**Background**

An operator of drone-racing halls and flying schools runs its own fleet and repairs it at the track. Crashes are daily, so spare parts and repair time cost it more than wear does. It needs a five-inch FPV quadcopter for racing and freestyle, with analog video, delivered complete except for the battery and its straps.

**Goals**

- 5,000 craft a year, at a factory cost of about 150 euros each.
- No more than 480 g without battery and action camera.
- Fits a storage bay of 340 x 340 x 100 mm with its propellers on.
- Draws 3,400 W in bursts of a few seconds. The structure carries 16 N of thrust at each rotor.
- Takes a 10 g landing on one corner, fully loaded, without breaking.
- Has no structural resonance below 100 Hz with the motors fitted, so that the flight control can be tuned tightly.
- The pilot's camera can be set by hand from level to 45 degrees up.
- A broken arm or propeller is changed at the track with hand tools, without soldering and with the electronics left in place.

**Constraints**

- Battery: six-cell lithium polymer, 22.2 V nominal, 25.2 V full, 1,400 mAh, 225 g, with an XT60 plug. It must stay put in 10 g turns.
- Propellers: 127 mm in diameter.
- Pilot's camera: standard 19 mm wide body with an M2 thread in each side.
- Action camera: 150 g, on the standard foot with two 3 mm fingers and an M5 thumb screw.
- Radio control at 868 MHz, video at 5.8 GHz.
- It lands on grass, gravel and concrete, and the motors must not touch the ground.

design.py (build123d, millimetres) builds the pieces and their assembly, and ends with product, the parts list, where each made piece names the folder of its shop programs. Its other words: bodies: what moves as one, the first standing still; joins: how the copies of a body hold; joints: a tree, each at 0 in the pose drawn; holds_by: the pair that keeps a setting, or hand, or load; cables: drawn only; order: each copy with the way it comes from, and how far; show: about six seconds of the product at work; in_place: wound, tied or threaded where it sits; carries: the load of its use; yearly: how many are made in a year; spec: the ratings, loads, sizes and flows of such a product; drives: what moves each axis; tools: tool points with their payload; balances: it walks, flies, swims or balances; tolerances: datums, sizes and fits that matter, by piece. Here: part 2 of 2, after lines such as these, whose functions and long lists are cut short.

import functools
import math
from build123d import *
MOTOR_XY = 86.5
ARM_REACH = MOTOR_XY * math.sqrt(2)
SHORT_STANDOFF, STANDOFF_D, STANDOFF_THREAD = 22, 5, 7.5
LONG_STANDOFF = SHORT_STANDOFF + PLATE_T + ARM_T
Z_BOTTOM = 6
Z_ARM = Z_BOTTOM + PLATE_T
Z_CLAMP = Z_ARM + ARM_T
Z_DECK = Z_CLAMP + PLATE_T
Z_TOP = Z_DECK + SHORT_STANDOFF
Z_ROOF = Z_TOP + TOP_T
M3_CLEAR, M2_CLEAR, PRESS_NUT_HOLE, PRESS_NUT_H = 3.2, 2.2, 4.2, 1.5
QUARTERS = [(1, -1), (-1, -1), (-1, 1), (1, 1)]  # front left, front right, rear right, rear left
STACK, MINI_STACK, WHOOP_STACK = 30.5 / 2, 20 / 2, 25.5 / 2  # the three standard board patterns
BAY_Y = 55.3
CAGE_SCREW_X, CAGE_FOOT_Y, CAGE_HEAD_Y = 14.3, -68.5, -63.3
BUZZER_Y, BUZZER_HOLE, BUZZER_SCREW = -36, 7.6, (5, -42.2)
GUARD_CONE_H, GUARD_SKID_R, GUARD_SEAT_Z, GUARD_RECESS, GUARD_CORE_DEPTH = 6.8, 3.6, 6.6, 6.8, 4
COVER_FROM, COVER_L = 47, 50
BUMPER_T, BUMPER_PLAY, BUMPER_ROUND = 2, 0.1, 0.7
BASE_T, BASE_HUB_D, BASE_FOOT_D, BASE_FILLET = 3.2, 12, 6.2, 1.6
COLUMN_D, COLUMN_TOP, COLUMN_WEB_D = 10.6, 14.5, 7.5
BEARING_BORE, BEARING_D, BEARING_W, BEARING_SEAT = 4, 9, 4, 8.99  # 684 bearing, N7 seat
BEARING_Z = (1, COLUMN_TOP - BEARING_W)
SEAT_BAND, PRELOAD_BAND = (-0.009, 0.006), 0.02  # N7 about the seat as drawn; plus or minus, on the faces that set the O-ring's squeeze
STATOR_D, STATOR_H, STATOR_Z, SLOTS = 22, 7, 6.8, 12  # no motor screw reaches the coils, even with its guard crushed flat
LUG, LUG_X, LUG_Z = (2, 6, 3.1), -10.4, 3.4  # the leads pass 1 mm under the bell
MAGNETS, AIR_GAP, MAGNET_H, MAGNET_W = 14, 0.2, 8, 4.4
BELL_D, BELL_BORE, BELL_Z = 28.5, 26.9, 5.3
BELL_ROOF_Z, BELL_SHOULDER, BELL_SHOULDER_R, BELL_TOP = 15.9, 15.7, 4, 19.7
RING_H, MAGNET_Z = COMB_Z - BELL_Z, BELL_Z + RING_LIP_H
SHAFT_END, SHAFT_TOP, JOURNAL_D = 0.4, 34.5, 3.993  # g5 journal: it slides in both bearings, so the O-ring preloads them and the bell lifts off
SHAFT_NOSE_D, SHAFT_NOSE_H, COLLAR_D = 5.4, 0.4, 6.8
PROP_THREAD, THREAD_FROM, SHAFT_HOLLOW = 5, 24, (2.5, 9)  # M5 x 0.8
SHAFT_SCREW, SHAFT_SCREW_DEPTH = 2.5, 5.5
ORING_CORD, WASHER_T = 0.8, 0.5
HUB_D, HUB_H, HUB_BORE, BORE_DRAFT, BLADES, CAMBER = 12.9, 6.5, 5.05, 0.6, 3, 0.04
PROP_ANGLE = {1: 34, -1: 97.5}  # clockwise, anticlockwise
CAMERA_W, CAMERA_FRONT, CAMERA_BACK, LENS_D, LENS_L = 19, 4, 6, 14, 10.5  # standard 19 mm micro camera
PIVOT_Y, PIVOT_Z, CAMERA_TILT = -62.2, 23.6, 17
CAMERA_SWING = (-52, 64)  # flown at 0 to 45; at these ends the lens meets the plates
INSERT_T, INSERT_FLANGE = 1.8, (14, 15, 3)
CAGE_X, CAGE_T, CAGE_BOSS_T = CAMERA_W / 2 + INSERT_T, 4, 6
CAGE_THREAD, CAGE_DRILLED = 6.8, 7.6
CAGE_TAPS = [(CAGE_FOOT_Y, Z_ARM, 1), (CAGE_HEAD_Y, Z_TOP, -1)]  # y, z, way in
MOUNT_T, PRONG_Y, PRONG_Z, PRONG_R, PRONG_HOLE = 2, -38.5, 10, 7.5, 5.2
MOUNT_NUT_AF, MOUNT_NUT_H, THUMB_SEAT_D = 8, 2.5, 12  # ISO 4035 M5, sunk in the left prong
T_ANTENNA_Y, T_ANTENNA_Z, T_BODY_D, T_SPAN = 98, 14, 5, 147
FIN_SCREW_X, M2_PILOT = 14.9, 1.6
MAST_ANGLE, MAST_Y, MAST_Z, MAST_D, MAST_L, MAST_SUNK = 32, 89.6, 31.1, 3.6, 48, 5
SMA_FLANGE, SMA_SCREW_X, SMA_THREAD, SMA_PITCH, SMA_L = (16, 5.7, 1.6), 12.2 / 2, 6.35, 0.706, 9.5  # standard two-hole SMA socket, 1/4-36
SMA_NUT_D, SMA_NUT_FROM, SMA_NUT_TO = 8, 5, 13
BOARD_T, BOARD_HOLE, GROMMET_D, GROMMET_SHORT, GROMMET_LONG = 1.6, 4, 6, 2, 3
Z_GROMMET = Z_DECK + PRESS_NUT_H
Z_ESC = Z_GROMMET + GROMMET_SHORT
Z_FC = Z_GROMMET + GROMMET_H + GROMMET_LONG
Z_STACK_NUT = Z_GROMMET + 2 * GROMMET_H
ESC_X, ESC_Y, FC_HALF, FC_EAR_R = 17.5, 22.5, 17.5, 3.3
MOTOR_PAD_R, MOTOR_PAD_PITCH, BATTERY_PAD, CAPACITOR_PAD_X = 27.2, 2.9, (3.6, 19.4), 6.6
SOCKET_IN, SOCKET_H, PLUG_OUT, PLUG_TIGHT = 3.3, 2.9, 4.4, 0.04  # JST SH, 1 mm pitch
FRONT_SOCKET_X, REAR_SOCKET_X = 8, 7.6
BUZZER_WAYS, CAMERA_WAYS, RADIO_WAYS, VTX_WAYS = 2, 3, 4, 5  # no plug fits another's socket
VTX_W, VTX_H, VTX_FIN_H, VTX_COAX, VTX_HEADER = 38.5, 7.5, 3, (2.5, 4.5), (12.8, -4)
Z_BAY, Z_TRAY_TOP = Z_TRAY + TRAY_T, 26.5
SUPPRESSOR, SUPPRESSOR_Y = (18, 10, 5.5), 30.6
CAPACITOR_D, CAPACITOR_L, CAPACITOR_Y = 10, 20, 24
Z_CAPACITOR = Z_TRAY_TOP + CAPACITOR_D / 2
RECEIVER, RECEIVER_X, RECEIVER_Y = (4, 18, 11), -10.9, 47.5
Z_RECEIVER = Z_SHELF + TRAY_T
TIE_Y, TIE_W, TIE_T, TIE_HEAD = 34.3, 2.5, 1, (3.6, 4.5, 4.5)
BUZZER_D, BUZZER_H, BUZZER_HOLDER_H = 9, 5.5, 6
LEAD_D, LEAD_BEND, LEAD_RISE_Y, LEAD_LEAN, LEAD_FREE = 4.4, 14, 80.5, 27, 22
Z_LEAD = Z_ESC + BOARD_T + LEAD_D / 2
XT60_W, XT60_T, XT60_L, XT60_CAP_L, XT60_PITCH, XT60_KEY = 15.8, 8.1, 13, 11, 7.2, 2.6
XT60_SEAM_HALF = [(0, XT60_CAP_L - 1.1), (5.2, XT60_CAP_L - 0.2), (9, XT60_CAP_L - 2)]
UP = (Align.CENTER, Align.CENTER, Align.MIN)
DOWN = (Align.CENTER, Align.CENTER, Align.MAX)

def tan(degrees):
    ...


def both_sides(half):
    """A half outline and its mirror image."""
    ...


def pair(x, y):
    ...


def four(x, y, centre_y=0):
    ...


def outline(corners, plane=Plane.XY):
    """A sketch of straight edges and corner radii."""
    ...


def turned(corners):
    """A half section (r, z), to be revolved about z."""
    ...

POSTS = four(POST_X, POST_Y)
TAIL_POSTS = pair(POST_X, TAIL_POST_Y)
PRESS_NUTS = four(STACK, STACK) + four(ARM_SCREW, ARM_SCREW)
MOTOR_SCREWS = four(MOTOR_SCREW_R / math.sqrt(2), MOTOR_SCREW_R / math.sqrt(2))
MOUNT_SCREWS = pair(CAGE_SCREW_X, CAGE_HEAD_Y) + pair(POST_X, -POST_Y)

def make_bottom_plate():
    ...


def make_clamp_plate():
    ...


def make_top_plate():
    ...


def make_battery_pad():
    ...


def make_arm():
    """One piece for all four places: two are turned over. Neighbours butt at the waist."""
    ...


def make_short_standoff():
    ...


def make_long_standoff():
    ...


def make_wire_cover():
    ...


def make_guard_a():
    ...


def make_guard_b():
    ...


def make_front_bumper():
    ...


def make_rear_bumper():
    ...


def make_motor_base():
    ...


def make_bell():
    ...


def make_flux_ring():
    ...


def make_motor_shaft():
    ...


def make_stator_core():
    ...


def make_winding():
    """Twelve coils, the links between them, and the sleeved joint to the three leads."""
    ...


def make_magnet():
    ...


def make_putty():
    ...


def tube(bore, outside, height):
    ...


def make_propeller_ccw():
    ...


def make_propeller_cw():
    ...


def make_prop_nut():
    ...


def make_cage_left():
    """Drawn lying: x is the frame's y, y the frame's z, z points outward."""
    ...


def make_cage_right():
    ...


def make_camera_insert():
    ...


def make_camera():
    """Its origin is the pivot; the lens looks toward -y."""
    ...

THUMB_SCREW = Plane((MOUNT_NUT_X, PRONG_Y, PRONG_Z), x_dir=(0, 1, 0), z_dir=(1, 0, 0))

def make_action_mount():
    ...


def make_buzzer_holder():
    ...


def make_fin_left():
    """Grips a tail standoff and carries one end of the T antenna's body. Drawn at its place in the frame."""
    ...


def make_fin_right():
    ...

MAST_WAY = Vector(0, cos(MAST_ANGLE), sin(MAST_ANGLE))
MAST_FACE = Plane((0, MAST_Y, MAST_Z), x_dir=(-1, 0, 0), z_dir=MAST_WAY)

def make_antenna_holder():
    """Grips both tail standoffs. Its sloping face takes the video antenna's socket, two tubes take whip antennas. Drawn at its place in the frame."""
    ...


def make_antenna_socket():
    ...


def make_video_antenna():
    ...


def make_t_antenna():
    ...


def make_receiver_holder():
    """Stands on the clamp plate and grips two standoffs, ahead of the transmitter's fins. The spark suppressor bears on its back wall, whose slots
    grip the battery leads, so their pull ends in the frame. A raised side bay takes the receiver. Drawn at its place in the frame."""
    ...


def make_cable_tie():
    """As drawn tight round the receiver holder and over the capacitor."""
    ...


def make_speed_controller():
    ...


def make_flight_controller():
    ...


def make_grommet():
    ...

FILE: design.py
@functools.cache
def make_socket(ways):
    """JST SH side entry; the mouth looks toward -y."""
    with BuildPart() as socket:
        with Locations((0, -0.45, 0)):
            Box(ways + 2, 4.3, SOCKET_H, align=UP)
        with Locations((0, 2.1, 0)):
            Box(ways - 0.7, 0.8, 0.2, align=UP)  # solder tails
        with Locations((0, -1, SOCKET_H / 2)):
            Box(ways + 0.8, 3.2, 2, mode=Mode.SUBTRACT)
        with Locations((ways / 2, -1, 0.65)):
            Box(0.8, 3.2, 0.4)  # key
    return socket.part


@functools.cache
def make_plug(ways):
    with BuildPart() as plug:
        with Locations((0, -1, SOCKET_H / 2)):
            Box(ways + 0.8, 3.2, 2 + PLUG_TIGHT)
        with Locations((0, 0.9 - PLUG_OUT, SOCKET_H / 2)):
            Box(ways + 2, 1.8, 2.6)
        with Locations((ways / 2, -1, 0.65)):
            Box(0.8, 3.2, 0.4 + PLUG_TIGHT, mode=Mode.SUBTRACT)
    return plug.part


@functools.cache
def make_transmitter():
    with BuildPart() as vtx:
        with BuildSketch(Plane.XY.offset(1)):
            RectangleRounded(VTX_W - 2.5, VTX_W - 2.5, 3)
        extrude(amount=VTX_H - 1.5)
        with Locations(*four(STACK, STACK)):
            Cylinder(VTX_W / 2 - STACK, VTX_H, align=UP)
            Hole(3 / 2)
        with Locations((0, 0, VTX_H - 0.5)):
            with GridLocations(2.5, 0, 9, 1):
                Box(1.1, VTX_W - 4, VTX_FIN_H, align=UP)
            with Locations(VTX_HEADER):
                Box(3, 6.5, 1.5, align=UP)
        with Locations(Plane((VTX_COAX[0], VTX_W / 2 - 1.5, VTX_COAX[1]), z_dir=(0, 1, 0))):
            Cylinder(1.8, 3.5, align=UP)  # MMCX
    return vtx.part


def module(size):
    """A small board in shrink sleeve."""
    with BuildPart() as unit:
        Box(*size, align=UP)
        fillet(unit.edges().filter_by(Axis.Y), 0.6)
    return unit.part


def can(d, length):
    with BuildPart() as unit:
        Cylinder(d / 2, length, align=UP)
        fillet(unit.edges().group_by(Axis.Z)[-1], 0.5)
    return unit.part


def xt60_section(by, z, key=0):
    """Standard XT60 polarity: the square end (+x, red lead) is plus, the mouth's bevelled end is minus."""
    w, t = XT60_W / 2 + by, XT60_T / 2 + by
    minus_end = [(key - w, t), (-w, t - key), (-w, key - t), (key - w, -t)] if key else [(-w, t), (-w, -t)]
    return outline([(x, y, 0.6) for x, y in [(w, -t), (w, t), *minus_end]], Plane.XY.offset(z))


def xt60_sheath(mode):
    """The tapering sheath round the solder cups. Above a zigzag seam it is part of the plug, below it the cap."""
    with BuildPart() as sheath:
        for z, less in ((0, 1.8), (XT60_CAP_L, 0)):
            with BuildSketch(Plane.XY.offset(z)):
                RectangleRounded(XT60_W + 0.4 - less, XT60_T + 0.4 - less, 2)
        loft()
        fillet(sheath.edges().group_by(Axis.Z)[0], 1)
        extrude(outline(both_sides([*XT60_SEAM_HALF, (XT60_SEAM_HALF[-1][0], XT60_CAP_L + 1)]), Plane.XZ), XT60_T, both=True, mode=mode)
    return sheath.part


@functools.cache
def make_xt60():
    with BuildPart() as plug:
        extrude(xt60_section(0, XT60_CAP_L), XT60_L, dir=(0, 0, 1))
        extrude(xt60_section(0.3, XT60_CAP_L), 1.2, dir=(0, 0, 1))
        add(xt60_sheath(Mode.INTERSECT))
        extrude(xt60_section(-0.8, XT60_CAP_L + XT60_L, XT60_KEY), 8, dir=(0, 0, -1), mode=Mode.SUBTRACT)
        with Locations(*[(x, 0, XT60_CAP_L) for x in (XT60_PITCH / 2, -XT60_PITCH / 2)]):
            Cylinder(3.5 / 2, XT60_L - 1, align=UP)
    return plug.part


@functools.cache
def make_xt60_cap():
    return xt60_sheath(Mode.SUBTRACT)


# ---- Fasteners

BUTTON_HEADS = {3: (5.7, 1.65, 2), 2.5: (4.7, 1.4, 1.5), 2: (3.7, 1.2, 1.3)}  # head, its height, key


@functools.cache
def make_screw(d, length):
    head, high, key = BUTTON_HEADS[d]
    with BuildPart() as screw:
        with BuildSketch(Plane.XZ):
            with BuildLine():
                rim = Polyline((0.75 * key, high), (0, high), (0, -length), (0.39 * d, -length), (d / 2, 0.12 * d - length), (d / 2, 0), (head / 2, 0), (head / 2, 0.15 * high))
                RadiusArc(rim @ 0, rim @ 1, 0.55 * head)
            make_face()
        revolve(axis=Axis.Z)
        with BuildSketch(Plane.XY.offset(high)):
            RegularPolygon(key / 2, 6, major_radius=False)
        extrude(amount=-0.65 * high, mode=Mode.SUBTRACT)
    return screw.part


@functools.cache
def make_press_nut():
    with BuildPart() as nut:
        Cylinder(6.3 / 2, PRESS_NUT_H, align=UP)
        Cylinder(PRESS_NUT_HOLE / 2, 0.9, align=DOWN)
        Hole(3 / 2)
    return nut.part


@functools.cache
def make_stack_nut():
    with BuildPart() as nut:
        with BuildSketch():
            RegularPolygon(5.5 / 2, 6, major_radius=False)
        extrude(amount=2.4)
        revolve(turned([(0, 0), (2.6, 0), (2.6, 4, 0.6), (0, 4)]), Axis.Z)
        Hole(3 / 2)
    return nut.part


@functools.cache
def make_mount_nut():
    with BuildPart() as nut:
        with BuildSketch():
            RegularPolygon(MOUNT_NUT_AF / 2, 6, major_radius=False)
        extrude(amount=MOUNT_NUT_H)
        chamfered = [(0, 0), (MOUNT_NUT_AF / 2, 0), (MOUNT_NUT_AF / 2 + 1, tan(30)), (MOUNT_NUT_AF / 2 + 1, MOUNT_NUT_H - tan(30)), (MOUNT_NUT_AF / 2, MOUNT_NUT_H), (0, MOUNT_NUT_H)]
        revolve(turned(chamfered), Axis.Z, mode=Mode.INTERSECT)
        Hole(5 / 2)
    return nut.part


@functools.cache
def make_oring():
    with BuildPart() as ring:
        Torus((BEARING_BORE + ORING_CORD) / 2, ORING_CORD / 2)
    return ring.part


# ---- Places

FLIP = Rot(180, 0, 0)
ARMS = [Pos(i * MOTOR_XY, j * MOTOR_XY) * Rot(0, 0, math.degrees(math.atan2(j, i))) for i, j in QUARTERS]
HANDS = [i * j for i, j in QUARTERS]  # 1: horn at +y and a clockwise propeller
MOTORS = [arm * Pos(0, 0, Z_CLAMP) for arm in ARMS]
PROPS = [Pos(i * MOTOR_XY, j * MOTOR_XY, Z_CLAMP + BELL_TOP) * Rot(0, 0, PROP_ANGLE[i * j]) for i, j in QUARTERS]
CAMERA = Pos(0, PIVOT_Y, PIVOT_Z) * Rot(-CAMERA_TILT, 0, 0)
SIDES = [Plane((s * CAMERA_W / 2, PIVOT_Y, PIVOT_Z), x_dir=(0, s, 0), z_dir=(s, 0, 0)).location for s in (1, -1)]
FC_SOCKET_Y = FC_HALF - SOCKET_IN
SOCKETS_8 = [Pos(0, SOCKET_IN - ESC_Y, Z_ESC + BOARD_T), Pos(0, -FC_SOCKET_Y, Z_FC + BOARD_T)]
CAMERA_SOCKET, BUZZER_SOCKET = (Pos(x, -FC_SOCKET_Y, Z_FC) * Rot(0, 180, 0) for x in (FRONT_SOCKET_X, -FRONT_SOCKET_X))
VTX_SOCKET, RADIO_SOCKET = (Pos(x, FC_SOCKET_Y, Z_FC + BOARD_T) * Rot(0, 0, 180) for x in (REAR_SOCKET_X, -REAR_SOCKET_X))
POLES = [Pos(0, 0, MAGNET_Z) * Rot(0, 0, 360 * k / MAGNETS) for k in range(MAGNETS)]
LEAD_TURN = Pos(0, LEAD_RISE_Y - LEAD_BEND, Z_ROOF) * Rot(LEAD_LEAN, 0, 0) * Pos(0, LEAD_BEND, 0)
XT60 = LEAD_TURN * Pos(0, 0, LEAD_FREE)

if __name__ == "__main__":
    inner_ring, outer_ring, washer = tube(BEARING_BORE, 5.6, BEARING_W), tube(5.9, BEARING_D, BEARING_W), tube(2.7, 6, WASHER_T)
    assembly = Compound(children=[
        Pos(0, 0, Z_BOTTOM) * make_bottom_plate(),  # Bottom plate-1
        *[arm * (Pos(0, 0, Z_ARM) if hand > 0 else Pos(0, 0, Z_CLAMP) * FLIP) * make_arm() for arm, hand in zip(ARMS, HANDS)],  # Arm
        Pos(0, 0, Z_CLAMP) * make_clamp_plate(),  # Clamp plate-1
        Pos(0, 0, Z_TOP) * make_top_plate(),  # Top plate-1
        Pos(0, 0, Z_ROOF) * make_battery_pad(),  # Battery pad-1
        *[Pos(x, y, Z_DECK) * make_press_nut() for x, y in PRESS_NUTS],  # Press nut
        *[Pos(x, y, Z_DECK) * make_short_standoff() for x, y in POSTS],  # Short standoff
        *[Pos(x, y, Z_ARM) * make_long_standoff() for x, y in TAIL_POSTS],  # Long standoff
        *[Pos(x, y, Z_BOTTOM) * FLIP * make_screw(3, 30) for x, y in PRESS_NUTS[:4]],  # Stack screw
        *[Pos(x, y, Z_BOTTOM) * FLIP * make_screw(3, 12) for x, y in PRESS_NUTS[4:]],  # Arm screw
        *[Pos(x, y, Z_BOTTOM) * FLIP * make_screw(3, 16) for x, y in POSTS],  # Standoff screw
        *[Pos(x, y, Z_ROOF) * make_screw(3, 8) for x, y in POSTS[2:] + TAIL_POSTS],  # Top screw
        *[Pos(x, y, Z_ROOF + MOUNT_T) * make_screw(3, 10) for x, y in MOUNT_SCREWS],  # Mount screw
        Pos(0, 0, Z_ROOF) * make_action_mount(),  # Action mount-1
        Pos(0, 0, Z_ROOF) * THUMB_SCREW.location * make_mount_nut(),  # Mount nut-1
        Pos(0, 0, Z_BOTTOM - BUMPER_T) * make_front_bumper(),  # Front bumper-1
        Pos(0, 0, Z_BOTTOM - BUMPER_T) * make_rear_bumper(),  # Rear bumper-1
        *[Pos(x, y, Z_BOTTOM - BUMPER_T) * FLIP * make_screw(3, 10) for x, y in pair(CAGE_SCREW_X, CAGE_FOOT_Y) + TAIL_POSTS],  # Bumper screw
        *[arm * make_guard_a() for arm, hand in zip(ARMS, HANDS) if hand > 0],  # Guard A
        *[arm * make_guard_b() for arm, hand in zip(ARMS, HANDS) if hand < 0],  # Guard B
        *[arm * Pos(x, y, GUARD_SEAT_Z) * FLIP * make_screw(3, 10) for arm in ARMS for x, y in MOTOR_SCREWS],  # Motor screw
        *[motor * Pos(COVER_FROM - ARM_REACH, 0) * make_wire_cover() for motor in MOTORS],  # Wire cover
        *[motor * make_motor_base() for motor in MOTORS],  # Motor base
        *[motor * make_stator_core() for motor in MOTORS],  # Stator core
        *[motor * make_winding() for motor in MOTORS],  # Winding
        *[motor * Pos(0, 0, z) * outer_ring for motor in MOTORS for z in BEARING_Z],  # Bearing outer ring
        *[motor * Pos(0, 0, z) * inner_ring for motor in MOTORS for z in BEARING_Z],  # Bearing inner ring
        *[motor * make_motor_shaft() for motor in MOTORS],  # Motor shaft
        *[motor * make_bell() for motor in MOTORS],  # Bell
        *[motor * Pos(0, 0, BELL_Z) * make_flux_ring() for motor in MOTORS],  # Flux ring
        *[motor * pole * make_magnet() for motor in MOTORS for pole in POLES[::2]],  # Magnet
        *[motor * pole * make_magnet() for motor in MOTORS for pole in POLES[1::2]],  # South magnet
        *[motor * make_putty() for motor in MOTORS],  # Balancing putty
        *[motor * Pos(0, 0, (SHAFT_END + BEARING_Z[0]) / 2) * make_oring() for motor in MOTORS],  # O-ring
        *[motor * Pos(0, 0, SHAFT_END - WASHER_T) * washer for motor in MOTORS],  # Shaft washer
        *[motor * Pos(0, 0, SHAFT_END - WASHER_T) * FLIP * make_screw(SHAFT_SCREW, 5) for motor in MOTORS],  # Shaft screw
        *[prop * make_propeller_cw() for prop, hand in zip(PROPS, HANDS) if hand > 0],  # Propeller CW
        *[prop * make_propeller_ccw() for prop, hand in zip(PROPS, HANDS) if hand < 0],  # Propeller CCW
        *[prop * Pos(0, 0, HUB_H) * make_prop_nut() for prop in PROPS],  # Propeller nut
        Plane.YZ.offset(CAGE_X).location * make_cage_left(),  # Cage left-1
        Plane.YZ.offset(-CAGE_X).location * make_cage_right(),  # Cage right-1
        *[side * make_camera_insert() for side in SIDES],  # Camera insert
        *[side * Pos(0, 0, INSERT_T + CAGE_T) * make_screw(2, 8) for side in SIDES],  # Camera screw
        CAMERA * make_camera(),  # Camera-1
        Pos(0, 0, Z_ARM) * make_buzzer_holder(),  # Buzzer holder-1
        Pos(0, BUZZER_Y, Z_ARM) * can(BUZZER_D, BUZZER_H),  # Buzzer-1
        *[Pos(x, y, Z_BOTTOM) * FLIP * make_screw(2, 8) for x, y in pair(*BUZZER_SCREW)],  # Buzzer screw
        Pos(0, 0, Z_ESC) * make_speed_controller(),  # Speed controller-1
        Pos(0, 0, Z_FC) * make_flight_controller(),  # Flight controller-1
        *[Pos(x, y, Z_GROMMET) * make_grommet() for x, y in four(STACK, STACK)],  # Grommet
        *[Pos(x, y, Z_STACK_NUT) * FLIP * make_grommet() for x, y in four(STACK, STACK)],  # Grommet
        *[Pos(x, y, Z_STACK_NUT) * make_stack_nut() for x, y in four(STACK, STACK)],  # Stack nut
        *[place * make_socket(8) for place in SOCKETS_8],  # Stack socket
        *[place * make_plug(8) for place in SOCKETS_8],  # Stack plug
        RADIO_SOCKET * make_socket(RADIO_WAYS),  # Harness socket-1
        RADIO_SOCKET * make_plug(RADIO_WAYS),  # Harness plug-1
        VTX_SOCKET * make_socket(VTX_WAYS),  # Transmitter socket-1
        VTX_SOCKET * make_plug(VTX_WAYS),  # Transmitter plug-1
        CAMERA_SOCKET * make_socket(CAMERA_WAYS),  # Camera socket-1
        CAMERA_SOCKET * make_plug(CAMERA_WAYS),  # Camera plug-1
        BUZZER_SOCKET * make_socket(BUZZER_WAYS),  # Buzzer socket-1
        BUZZER_SOCKET * make_plug(BUZZER_WAYS),  # Buzzer plug-1
        Pos(0, BAY_Y, Z_ARM) * make_transmitter(),  # Transmitter-1
        *[Pos(x, y, Z_BOTTOM) * FLIP * make_screw(3, 10) for x, y in four(STACK, STACK, BAY_Y)],  # Transmitter screw
        Pos(0, 0, 0) * make_receiver_holder(),  # Receiver holder-1
        Pos(RECEIVER_X, RECEIVER_Y, Z_RECEIVER) * module(RECEIVER),  # Receiver-1
        Pos(0, SUPPRESSOR_Y, Z_BAY) * module(SUPPRESSOR),  # Spark suppressor-1
        Pos(0, CAPACITOR_Y, Z_CAPACITOR) * Rot(-90, 0, 0) * can(CAPACITOR_D, CAPACITOR_L),  # Capacitor-1
        Pos(0, TIE_Y, 0) * make_cable_tie(),  # Cable tie-1
        XT60 * make_xt60(),  # Battery plug-1
        XT60 * make_xt60_cap(),  # Battery plug cap-1
        Pos(0, 0, 0) * make_antenna_holder(),  # Antenna holder-1
        MAST_FACE.location * make_antenna_socket(),  # Antenna socket-1
        MAST_FACE.location * make_video_antenna(),  # Video antenna-1
        *[MAST_FACE.location * Pos(x, y, SMA_FLANGE[2]) * make_screw(2, 6) for x, y in pair(SMA_SCREW_X, 0)],  # Antenna screw
        Pos(0, 0, 0) * make_fin_left(),  # Fin left-1
        Pos(0, 0, 0) * make_fin_right(),  # Fin right-1
        Pos(0, T_ANTENNA_Y, T_ANTENNA_Z) * make_t_antenna(),  # T antenna-1
        *[Pos(x, y, Z_ARM) * FLIP * make_screw(2, 3) for x, y in pair(FIN_SCREW_X, T_ANTENNA_Y)],  # Fin screw
    ])


# ---- The product

CORNERS = ["front left", "front right", "rear right", "rear left"]
ABOVE, BELOW = [0, 0, 1], [0, 0, -1]
YELLOW, BLACK, CARBON, ANODISED = "#e6e14b plastic", "#2e2e30 plastic", "#5a5b5e plastic", "#2c2c2f anodised aluminium"


def copies(name, count, first=1):
    return [f"{name}-{k}" for k in range(first, first + count)]


def handed(k, clockwise, anticlockwise):
    return f"{clockwise if HANDS[k] > 0 else anticlockwise}-{k // 2 + 1}"


def made(folder, material, finish, threads=None):
    return {"folder": folder, "material": material, "finish": finish, **({"threads": threads} if threads else {})}


def bought(name, finish, grams, **more):
    return {"bought": name, "finish": finish, "grams": grams, **more}


def thread(d, pitch, start, end, male=False):
    return {"male": male, "d": d, "pitch": pitch, "from": list(start), "to": list(end)}


def m2_screw(length, pitch):
    return bought(f"button head screw M2 x {length}, " + ("with thread lock patch" if pitch > 0 else "thread-forming"), "steel", 0.2, material="steel", threads=[thread(2, pitch, (0, 0, 0), (0, 0, -length), True)])


def put(names, way=None, travel=40):
    return {"put": [names] if isinstance(names, str) else names, **({"from": list(way), "travel": travel} if way else {})}


def via(place, point, way, body="frame"):
    """A point of a cable and its heading, both in the coordinates of that place."""
    at = (place * Pos(point)).position
    return [body, [round(v, 3) for v in at], [round(v, 4) for v in ((place * Pos(Vector(point) + Vector(way))).position - at).normalized()]]


def wire(d, colour, *points):
    return {"d": d, "finish": f"{colour} plastic", "through": list(points)}


def at_plug(place, x, leaving):
    return via(place, (x, -PLUG_OUT, SOCKET_H / 2), (0, -1 if leaving else 1, 0))


def magnets(k):
    """Those of one rotor, in their order round it: north and south in turn."""
    pairs = MAGNETS // 2
    return [f"{name}-{pairs * k + n + 1}" for n in range(pairs) for name in ("Magnet", "South magnet")]


def motor_steps(k):
    n = k + 1
    bearing = [[f"Bearing outer ring-{2 * k + b}", f"Bearing inner ring-{2 * k + b}"] for b in (1, 2)]
    inward = [[round(v, 3) for v in (MOTORS[k] * pole).x_axis.direction * -2.5] for pole in POLES]
    return [{"group": f"rotor {n}", "steps": [put(f"Bell-{n}"), put(f"Flux ring-{n}", BELOW, 15), *({"put": [magnet], "path": [way, [0, 0, -12]]} for magnet, way in zip(magnets(k), inward)),
                                              put(f"Motor shaft-{n}", BELOW), {"put": [f"Balancing putty-{n}"], "path": [inward[0], [0, 0, -12]]}]},
            {"group": f"motor {n}", "steps": [put(f"Motor base-{n}"), put(bearing[0], BELOW, 10), put(bearing[1], ABOVE, 10), put([f"Stator core-{n}", f"Winding-{n}"], ABOVE, 15),
                                              put(f"@rotor {n}", ABOVE, 20), put(f"O-ring-{n}", BELOW, 10), put(f"Shaft washer-{n}", BELOW, 10), put(f"Shaft screw-{n}", BELOW, 10)]}]


def motor_joins(k):
    n = k + 1
    return [[f"Stator core-{n}", f"Motor base-{n}", "glue"], [f"Flux ring-{n}", f"Bell-{n}", "glue"], [f"Motor shaft-{n}", f"Bell-{n}", "press"], [f"Wire cover-{n}", f"Arm-{n}", "glue"],
            *([magnet, f"Flux ring-{n}", "glue"] for magnet in magnets(k)), [f"Balancing putty-{n}", f"Bell-{n}", "glue"],
            *([ring, f"Motor base-{n}", "press"] for ring in copies("Bearing outer ring", 2, 2 * k + 1))]  # with retaining compound, which holds the rings when the column is hot


def rotor(k):
    return [*(f"{name}-{k + 1}" for name in ("Bell", "Motor shaft", "Flux ring", "Balancing putty", "O-ring", "Shaft washer", "Shaft screw", "Propeller nut")),
            *magnets(k), *copies("Bearing inner ring", 2, 2 * k + 1), handed(k, "Propeller CW", "Propeller CCW")]


# Electrics.
# Battery rail, 22.2 V (25.2 V full), 140 A in bursts: XT60, 12 AWG leads, spark suppressor, speed controller, with the capacitor and a 26 V surge diode across its pads.
# Each motor, 35 A peak: a three-phase bridge of 40 V, 1.4 milliohm transistors on the speed controller, three 20 AWG wires. It brakes electrically, and its angle is read from the back-EMF.
# The four bridges lose 9 W hot at the rated 23 A and 21 W at the peak, which empties a pack in 35 s; the board's copper spreads this into the air that blows through the open frame.
# 10 V 0.3 A and 3.3 V 0.1 A on the speed controller: its gate drivers, its four controllers and the current amplifier.
# Eight-wire ribbon: battery rail, ground, four throttles, current and telemetry between the two boards.
# 5 V 1 A from the flight controller's converter or from USB, each through its own diode: camera (3 wires), receiver (4 wires), buzzer (2 wires), video overlay; 3.3 V from it: controller, gyro, barometer, log memory.
# 9 V 1 A from its second converter: video transmitter (5 wires), and from there a coaxial lead to the video antenna. A second coaxial lead joins receiver and T antenna.
# Stop: the radio's arming switch, or loss of its signal, cuts all four bridges; the XT60 isolates. There is no fuse or cell protection: the overlay and the buzzer warn of a low battery.
HERE = Pos(0, 0, 0)
PHASE_D, SIGNAL_D = 1.7, 0.7
Z_PAD = Z_ESC + BOARD_T
CABLES = []
for arm in ARMS:
    for k in (-1, 0, 1):
        y, low = 1.8 * k, Z_CLAMP + PHASE_D / 2 + 0.15
        CABLES.append(wire(PHASE_D, "black", via(arm, (MOTOR_PAD_R + 1 - ARM_REACH, MOTOR_PAD_PITCH * k, Z_PAD + PHASE_D / 2 + 0.15), (1, 0, -0.15)),
                           via(arm, (39 - ARM_REACH, 2.2 * k, Z_DECK + 2.2), (1, 0, -0.45)), via(arm, (COVER_FROM - ARM_REACH, y, low + 0.6), (1, 0, -0.15)),
                           via(arm, (COVER_FROM + 8 - ARM_REACH, y, low), (1, 0, 0)), via(arm, (COVER_FROM + COVER_L - ARM_REACH, y, low), (1, 0, 0)),
                           via(arm, (LUG_X, y, Z_CLAMP + LUG_Z), (1, 0, 0))))
for side, colour in ((1, "red"), (-1, "black")):
    x, ahead = side * BATTERY_PAD[0], (0, 1, 0)
    CABLES += [wire(LEAD_D, colour, via(HERE, (x, BATTERY_PAD[1], Z_LEAD), ahead), via(HERE, (x, SUPPRESSOR_Y - SUPPRESSOR[1] / 2, Z_LEAD), ahead)),
               wire(LEAD_D, colour, via(HERE, (x, SUPPRESSOR_Y + SUPPRESSOR[1] / 2, Z_LEAD), ahead), via(HERE, (x, LEAD_RISE_Y - 16, Z_LEAD), ahead),
                    via(HERE, (x, LEAD_RISE_Y, Z_LEAD + 16), ABOVE), via(LEAD_TURN, (x, 0, 0), ABOVE), via(XT60, (x, 0, 0), ABOVE)),
               wire(0.8, colour, via(HERE, (side * 2.5, CAPACITOR_Y, Z_CAPACITOR), (0, -1, 0)), via(HERE, (side * 4, 21, Z_CAPACITOR - 3.2), (0.7 * side, 0, -1)),
                    via(HERE, (side * CAPACITOR_PAD_X, 21, Z_PAD + 0.4), BELOW))]
for k, colour in enumerate(["red", "black", "white", "white", "white", "white", "yellow", "green"]):
    CABLES.append(wire(SIGNAL_D, colour, at_plug(SOCKETS_8[0], k - 3.5, True), via(HERE, (k - 3.5, -27.5, (Z_ESC + Z_FC + SOCKET_H) / 2 + BOARD_T), ABOVE), at_plug(SOCKETS_8[1], k - 3.5, False)))
for k, colour in enumerate(["red", "black", "yellow"], -1):  # a slack bow lets the camera tilt to both ends
    CABLES.append(wire(SIGNAL_D, colour, at_plug(CAMERA_SOCKET, k, True), via(HERE, (FRONT_SOCKET_X - k, -31, Z_FC - 1.5), (0, -1, 0)),
                       via(HERE, (3 - k, -42, Z_TOP - 4), (-0.4, -1, 0)), via(CAMERA, (-k, CAMERA_BACK + 2, 0), (0, -1, 0), "camera")))
for k, colour in ((-0.5, "red"), (0.5, "black")):
    CABLES.append(wire(SIGNAL_D, colour, at_plug(BUZZER_SOCKET, k, True), via(HERE, (-k - FRONT_SOCKET_X, -29, Z_FC - 1.5), (0, -1, 0)),
                       via(HERE, (-2 * k, BUZZER_Y, Z_ARM + BUZZER_H), BELOW)))
for k, colour in enumerate(["red", "black", "yellow", "white", "black"], -2):
    CABLES.append(wire(SIGNAL_D, colour, at_plug(VTX_SOCKET, k, True), via(HERE, (REAR_SOCKET_X + 0.2 - 0.8 * k, 31, Z_TOP - 3), (0, 1, 0)), via(HERE, (10.5 - k, 43, Z_TOP - 5.5), (0.3, 1, -0.7)),
                       via(HERE, (VTX_HEADER[0], BAY_Y + VTX_HEADER[1] + k, Z_ARM + VTX_H + 1), BELOW)))
for k, colour in ((-1.5, "red"), (-0.5, "black"), (0.5, "yellow"), (1.5, "white")):
    CABLES.append(wire(SIGNAL_D, colour, at_plug(RADIO_SOCKET, k, True), via(HERE, (-REAR_SOCKET_X - 0.8 * k, 29, Z_TOP - 5 - k), (0, 1, 0)),
                       via(HERE, (RECEIVER_X, RECEIVER_Y - RECEIVER[1] / 2, Z_TOP - 5 - k), (0, 1, 0))))
CABLES += [wire(1.6, "#c9a083", via(HERE, (VTX_COAX[0], BAY_Y + VTX_W / 2 + 2, Z_ARM + VTX_COAX[1]), (0, 1, 0)), via(HERE, (2, 82.4, 19), ABOVE),
                via(MAST_FACE.location, (0, 0, -MAST_SUNK), ABOVE)),
           wire(1.1, "black", via(HERE, (RECEIVER_X, RECEIVER_Y + RECEIVER[1] / 2, Z_RECEIVER + 2), (0, 1, 0)), via(HERE, (-6, 68, 20.2), (0.8, 1, -0.3)),
                via(HERE, (0, 77, 18.3), (0, 1, -0.4)), via(HERE, (0, T_ANTENNA_Y - 11, T_ANTENNA_Z), (0, 1, 0)))]

LAMINATE, CARBON_EPOXY = "phenolic laminate", "carbon fibre epoxy laminate"
ALLOY, STATOR, XT60_NAME = "aluminium 7075-T6", "wound stator 2207, 12 slots, 1800 KV, 35 A", "XT60H battery plug, 60 A"
HARNESSES = {"Harness": RADIO_WAYS, "Transmitter": VTX_WAYS, "Camera": CAMERA_WAYS, "Buzzer": BUZZER_WAYS}

product = {
    "name": "Five-inch FPV freestyle quadcopter",
    "yearly": 5000,
    "pieces": {
        "Bottom plate": made("bottom_plate", CARBON_EPOXY, CARBON),
        "Arm": made("arm", CARBON_EPOXY, CARBON),
        "Clamp plate": made("clamp_plate", CARBON_EPOXY, CARBON),
        "Top plate": made("top_plate", LAMINATE, CARBON),
        "Battery pad": made("battery_pad", "rubber EPDM", "black rubber"),

        **{f"{size} standoff": made(f"{size.lower()}_standoff", ALLOY, "#77787b anodised aluminium", [thread(3, 0.5, (0, 0, z), (0, 0, z + way * STANDOFF_THREAD)) for z, way in ((0, 1), (length, -1))])
           for size, length in (("Short", SHORT_STANDOFF), ("Long", LONG_STANDOFF))},
        **{f"Cage {side}": made(f"cage_{side}", ALLOY, ANODISED, [thread(3, 0.5, (y, z, s * (CAGE_SCREW_X - CAGE_X)), (y, z + way * CAGE_THREAD, s * (CAGE_SCREW_X - CAGE_X))) for y, z, way in CAGE_TAPS])
           for side, s in (("left", 1), ("right", -1))},
        "Camera insert": made("camera_insert", "TPU", BLACK),
        "Action mount": made("action_mount", "TPU", BLACK),
        "Front bumper": made("front_bumper", "TPU", YELLOW),
        "Rear bumper": made("rear_bumper", "TPU", YELLOW),
        "Guard A": made("guard_a", "TPU", YELLOW),
        "Guard B": made("guard_b", "TPU", YELLOW),
        "Antenna holder": made("antenna_holder", "TPU", YELLOW),
        "Receiver holder": made("receiver_holder", "TPU", YELLOW),
        "Buzzer holder": made("buzzer_holder", "TPU", BLACK),
        "Fin left": made("fin_left", "TPU", BLACK),
        "Fin right": made("fin_right", "TPU", BLACK),
        "Wire cover": made("wire_cover", "PC", "clear"),
        "Motor base": made("motor_base", ALLOY, ANODISED, [thread(3, 0.5, (x, y, 0), (x, y, BASE_T)) for x, y in MOTOR_SCREWS]),
        "Bell": made("bell", ALLOY, "#1d1d20 anodised aluminium"),
        "Flux ring": made("flux_ring", "free-cutting steel 11SMnPb30", "blackened steel"),
        "Motor shaft": made("motor_shaft", "stainless steel 420", "stainless steel", [thread(PROP_THREAD, 0.8, (0, 0, SHAFT_TOP), (0, 0, THREAD_FROM), True),
                                                                                      thread(SHAFT_SCREW, 0.45, (0, 0, SHAFT_END), (0, 0, SHAFT_END + SHAFT_SCREW_DEPTH))]),
        "Propeller CW": made("propeller_cw", "PC", "#58585b plastic"),
        "Propeller CCW": made("propeller_ccw", "PC", "#58585b plastic"),
        "Speed controller": made("speed_controller", "FR4", "green plastic"),
        "Flight controller": made("flight_controller", "FR4", "green plastic"),
        "Stator core": bought(STATOR, "#3f6b45 paint", 7.5),
        "Winding": bought(STATOR, "copper", 5.5),
        "Magnet": bought("arc magnet N52SH, 8 x 4.4 x 1, north inward", "nickel", 0.26),
        "South magnet": bought("arc magnet N52SH, 8 x 4.4 x 1, south inward", "nickel", 0.26),
        "Balancing putty": bought("epoxy balancing putty", "#3566b0 plastic", 0.01),
        "Bearing outer ring": {"bought": "BEARING 684"},
        "Bearing inner ring": {"bought": "BEARING 684"},
        "O-ring": {"bought": "ORING 4x0.8"},
        "Shaft washer": {"bought": "ISO7089 M2.5"},
        "Shaft screw": {"bought": "ISO7380 M2.5x5"},
        "Propeller nut": bought("flanged nylon-insert lock nut M5, aluminium", "#77787b anodised aluminium", 0.8, material="aluminium", threads=[thread(PROP_THREAD, 0.8, (0, 0, 0), (0, 0, 6.2))]),
        "Press nut": {"bought": "CLINCH M3"},
        "Stack nut": {"bought": "ISO10511 M3"},
        "Mount nut": {"bought": "ISO4035 M5"},
        **{f"{name} screw": {"bought": f"ISO7380 M3x{length}", "finish": "stainless steel"}
           for name, length in (("Stack", 30), ("Arm", 12), ("Standoff", 16), ("Top", 8), ("Mount", 10), ("Bumper", 10), ("Motor", 10), ("Transmitter", 10))},
        "Camera screw": m2_screw(8, 0.4),
        "Buzzer screw": m2_screw(8, -0.4),
        "Fin screw": m2_screw(3, -0.4),
        "Antenna screw": m2_screw(6, -0.4),
        "Grommet": bought("silicone damping grommet M3", "black rubber", 0.13, material="silicone"),
        "Camera": bought("FPV micro camera 19 mm, 1200 lines, 5 V 0.6 W", "#1c1c1e plastic", 8, threads=[thread(2, 0.4, (s * CAMERA_W / 2, 0, 0), (s * (CAMERA_W / 2 - 3.5), 0, 0)) for s in (1, -1)]),
        "Transmitter": bought("video transmitter 5.8 GHz 1.6 W, 7 to 34 V", ANODISED, 18.9, threads=[thread(3, 0.5, (x, y, 0), (x, y, VTX_H)) for x, y in four(STACK, STACK)]),
        "Video antenna": bought("video antenna 5.8 GHz, circular, SMA", BLACK, 5, threads=[thread(SMA_THREAD, SMA_PITCH, (0, 0, SMA_NUT_FROM), (0, 0, SMA_L))]),
        "Antenna socket": bought("SMA flange socket on an MMCX lead", "nickel", 2, threads=[thread(SMA_THREAD, SMA_PITCH, (0, 0, SMA_L), (0, 0, SMA_FLANGE[2]), True)]),
        "Receiver": bought("radio receiver 868 MHz, 5 V 0.3 W", BLACK, 1.5),
        "T antenna": bought("T antenna 868 MHz", "#1c1c1e plastic", 3.5),
        "Buzzer": bought("active buzzer 9 mm, 5 V", BLACK, 0.8),
        "Spark suppressor": bought("anti-spark module 30 V 150 A", BLACK, 4),
        "Capacitor": bought("electrolytic capacitor 680 uF 35 V, 10 x 20", "#1c1c1e plastic", 2.6),
        "Cable tie": bought("cable tie 2.5 x 100, nylon", BLACK, 0.2, material="PA6", flexible=True),
        "Battery plug": bought(XT60_NAME, "#f5b800 plastic", 3.5),
        "Battery plug cap": bought(XT60_NAME, "#8b8c8e plastic", 0.8),
        "Stack socket": bought("JST SH socket SM08B-SRSS, 8 ways", "white plastic", 0.15),
        "Stack plug": bought("JST SH plug SHR-08V, 8 ways", "white plastic", 0.08),
        **{f"{name} socket": bought(f"JST SH socket SM0{ways}B-SRSS, {ways} ways", "white plastic", 0.09) for name, ways in HARNESSES.items()},
        **{f"{name} plug": bought(f"JST SH plug SHR-0{ways}V, {ways} ways", "white plastic", 0.05) for name, ways in HARNESSES.items()}},
    "bodies": {"frame": ["Bottom plate-1"], **{f"{corner} rotor": rotor(k) for k, corner in enumerate(CORNERS)}, "camera": ["Camera-1", *copies("Camera screw", 2)]},
    # ISO screws that end in metal go in with medium thread lock, which is no join here
    "joins": [*(join for k in range(4) for join in motor_joins(k)),
              *([nut, "Clamp plate-1", "press"] for nut in copies("Press nut", 8)),
              ["Battery pad-1", "Top plate-1", "glue"],  # like the wire covers, on adhesive film that peels off
              ["Buzzer-1", "Buzzer holder-1", "press"], ["Mount nut-1", "Action mount-1", "press"],
              *(["Receiver holder-1", post, "press"] for post in copies("Short standoff", 2, 3)),
              *([unit, "Receiver holder-1", "clamp"] for unit in ("Receiver-1", "Spark suppressor-1")),
              ["Cable tie-1", "Receiver holder-1", "tie"], ["Cable tie-1", "Capacitor-1", "tie"],
              ["Camera insert-1", "Cage left-1", "press"], ["Camera insert-2", "Cage right-1", "press"],
              *(["Antenna holder-1", post, "press"] for post in copies("Long standoff", 2)), ["Antenna socket-1", "Antenna holder-1", "press"],
              ["Fin left-1", "Long standoff-1", "press"], ["Fin right-1", "Long standoff-2", "press"], ["T antenna-1", "Fin left-1", "press"], ["T antenna-1", "Fin right-1", "press"],
              ["Stack socket-1", "Speed controller-1", "solder"], ["Stack socket-2", "Flight controller-1", "solder"], *([f"{name} socket-1", "Flight controller-1", "solder"] for name in HARNESSES),
              ["Stack plug-2", "Stack socket-2", "press"], *([f"{name} plug-1", f"{name} socket-1", "press"] for name in ("Stack", *HARNESSES))],  # friction locks
    "joints": [*({"name": corner, "type": "hinge", "on": "frame", "moves": f"{corner} rotor", "at": [i * MOTOR_XY, j * MOTOR_XY, Z_CLAMP + STATOR_Z], "axis": [0, 0, 1]}
                 for corner, (i, j) in zip(CORNERS, QUARTERS)),
               {"name": "camera tilt", "type": "hinge", "on": "frame", "moves": "camera", "at": [0, PIVOT_Y, PIVOT_Z], "axis": [-1, 0, 0],
                "range": [end - CAMERA_TILT for end in CAMERA_SWING], "holds_by": ["Camera insert-1", "Camera-1"]}],
    "drives": [{"joint": corner, "by": [f"Stator core-{k + 1}", magnets(k)[0]], "rated": 0.12, "peak": 0.19, "speed": 30000 * 6} for k, corner in enumerate(CORNERS)],
    "tools": [{"on": "Action mount-1", "at": [0, PRONG_Y, Z_ROOF + PRONG_Z], "payload_kg": 0.15}],
    "balances": True,  # it flies
    "carries": [{"on": ["Battery pad-1"], "newtons": 22}],  # the pilot's 225 g battery, strapped on, in a 10 g turn
    "tolerances": {"Motor base": {"general": "ISO 2768-mK", "datums": [[0, BASE_HUB_D / 2, 0], [0, BEARING_SEAT / 2, BEARING_W / 2]],
                                  "features": [*({"at": [0, BEARING_SEAT / 2, z + BEARING_W / 2], "size": list(SEAT_BAND), "ra": 0.8} for z in BEARING_Z),
                                               *({"at": [0, (COLUMN_WEB_D + BEARING_SEAT) / 4, z], "place": PRELOAD_BAND} for z in (BEARING_Z[0] + BEARING_W, BEARING_Z[1]))]},
                   "Motor shaft": {"general": "ISO 2768-mK", "datums": [[0, (JOURNAL_D + SHAFT_NOSE_D) / 4, COLUMN_TOP], [0, JOURNAL_D / 2, BEARING_Z[1]]],
                                   "features": [{"at": [0, (SHAFT_SCREW + JOURNAL_D) / 4, SHAFT_END], "place": PRELOAD_BAND}]}},
    "cables": CABLES,
    "order": [*(step for k in range(4) for step in motor_steps(k)),
              {"group": "clamp", "steps": [put("Clamp plate-1"), put(copies("Press nut", 8), ABOVE, 5)]},
              {"group": "buzzer", "steps": [put("Buzzer holder-1"), put("Buzzer-1", ABOVE, 10)]},
              {"group": "speed controller", "steps": [put("Speed controller-1"), put("Stack socket-1", ABOVE, 5), put(copies("Grommet", 4), ABOVE, 10)]},
              {"group": "flight controller", "steps": [put("Flight controller-1"), put(["Stack socket-2", "Transmitter socket-1", "Harness socket-1"], ABOVE, 5),
                                                       put(["Camera socket-1", "Buzzer socket-1"], BELOW, 5), put(copies("Grommet", 4, 5), BELOW, 10),
                                                       put(["Camera plug-1", "Buzzer plug-1"], [0, -1, 0], 5), put(["Transmitter plug-1", "Harness plug-1"], [0, 1, 0], 5)]},
              {"group": "mount", "steps": [put("Action mount-1"), put("Mount nut-1", [1, 0, 0], 12)]},
              {"group": "tail", "steps": [put("T antenna-1"), put("Fin left-1", [1, 0, 0], 70), put("Fin right-1", [-1, 0, 0], 70), put(copies("Fin screw", 2), BELOW, 10)]},
              {"group": "cage", "steps": [put("Camera-1"), put("Camera insert-1", [1, 0, 0], 10), put("Camera insert-2", [-1, 0, 0], 10), put("Cage left-1", [1, 0, 0], 10), put("Cage right-1", [-1, 0, 0], 10),
                                          put("Camera screw-1", [1, 0, 0], 12), put("Camera screw-2", [-1, 0, 0], 12)]},
              put("Bottom plate-1"), *(put(arm, ABOVE) for arm in copies("Arm", 4)), put("@clamp", ABOVE), put(copies("Arm screw", 4), BELOW), put(copies("Stack screw", 4), BELOW),
              put(copies("Short standoff", 4), ABOVE), put(copies("Standoff screw", 4), BELOW), put("@buzzer", ABOVE), put(copies("Buzzer screw", 2), BELOW),
              put("Transmitter-1", ABOVE), put(copies("Transmitter screw", 4), BELOW),
              put("Rear bumper-1", BELOW), put(copies("Long standoff", 2), ABOVE), put(copies("Bumper screw", 2, 3), BELOW),
              *(put(f"@motor {k + 1}", ABOVE) for k in range(4)), put([*copies("Guard A", 2), *copies("Guard B", 2)], BELOW), put(copies("Motor screw", 16), BELOW),
              put("Receiver holder-1", ABOVE),  # the battery leads, suppressor and capacitor are soldered to the speed controller on the bench, and go down with it
              put("@speed controller", ABOVE), put("Spark suppressor-1", ABOVE), put("Capacitor-1", ABOVE), {"put": ["Cable tie-1"], "in_place": "tied"},
              put(copies("Wire cover", 4), ABOVE), put("Stack plug-1", [0, -1, 0], 6), put("@flight controller", ABOVE), put(copies("Stack nut", 4), ABOVE),
              put("Stack plug-2", [0, -1, 0], 5), put("Receiver-1", ABOVE),
              put("@tail", ABOVE), put("Antenna holder-1", ABOVE), put("Antenna socket-1", MAST_WAY, 20), put(copies("Antenna screw", 2), MAST_WAY, 10),
              put("Video antenna-1", MAST_WAY, 20), put(["Battery plug-1", "Battery plug cap-1"], ABOVE),
              put("@cage", ABOVE), put("Front bumper-1", BELOW), put(copies("Bumper screw", 2), BELOW),
              {"put": ["Top plate-1"], "path": [[0, 0, 2], [0, -45, 0], [0, 0, 30]]}, put(copies("Top screw", 4), ABOVE, 12), put("Battery pad-1", ABOVE, 10), put("@mount", ABOVE), put(copies("Mount screw", 4), ABOVE),
              put([*copies("Propeller CW", 2), *copies("Propeller CCW", 2)], ABOVE), put(copies("Propeller nut", 4), ABOVE)],
    "show": [{"move": {"camera tilt": 25}, "seconds": 0.8}, {"move": {"camera tilt": 5}, "seconds": 0.7},
             *({"move": {corner: -hand * angle for corner, hand in zip(CORNERS, HANDS)}, "seconds": seconds, "steady": True} for angle, seconds in ((360, 1.5), (2520, 3)))],
    "spec": {"grams": 438, "volts": 22.2, "watts": 3400,  # mass without battery; power in bursts
             "loads": [{"on": f"Motor base-{k + 1}", "newtons": 16, "way": ABOVE} for k in range(4)]},  # full thrust
}
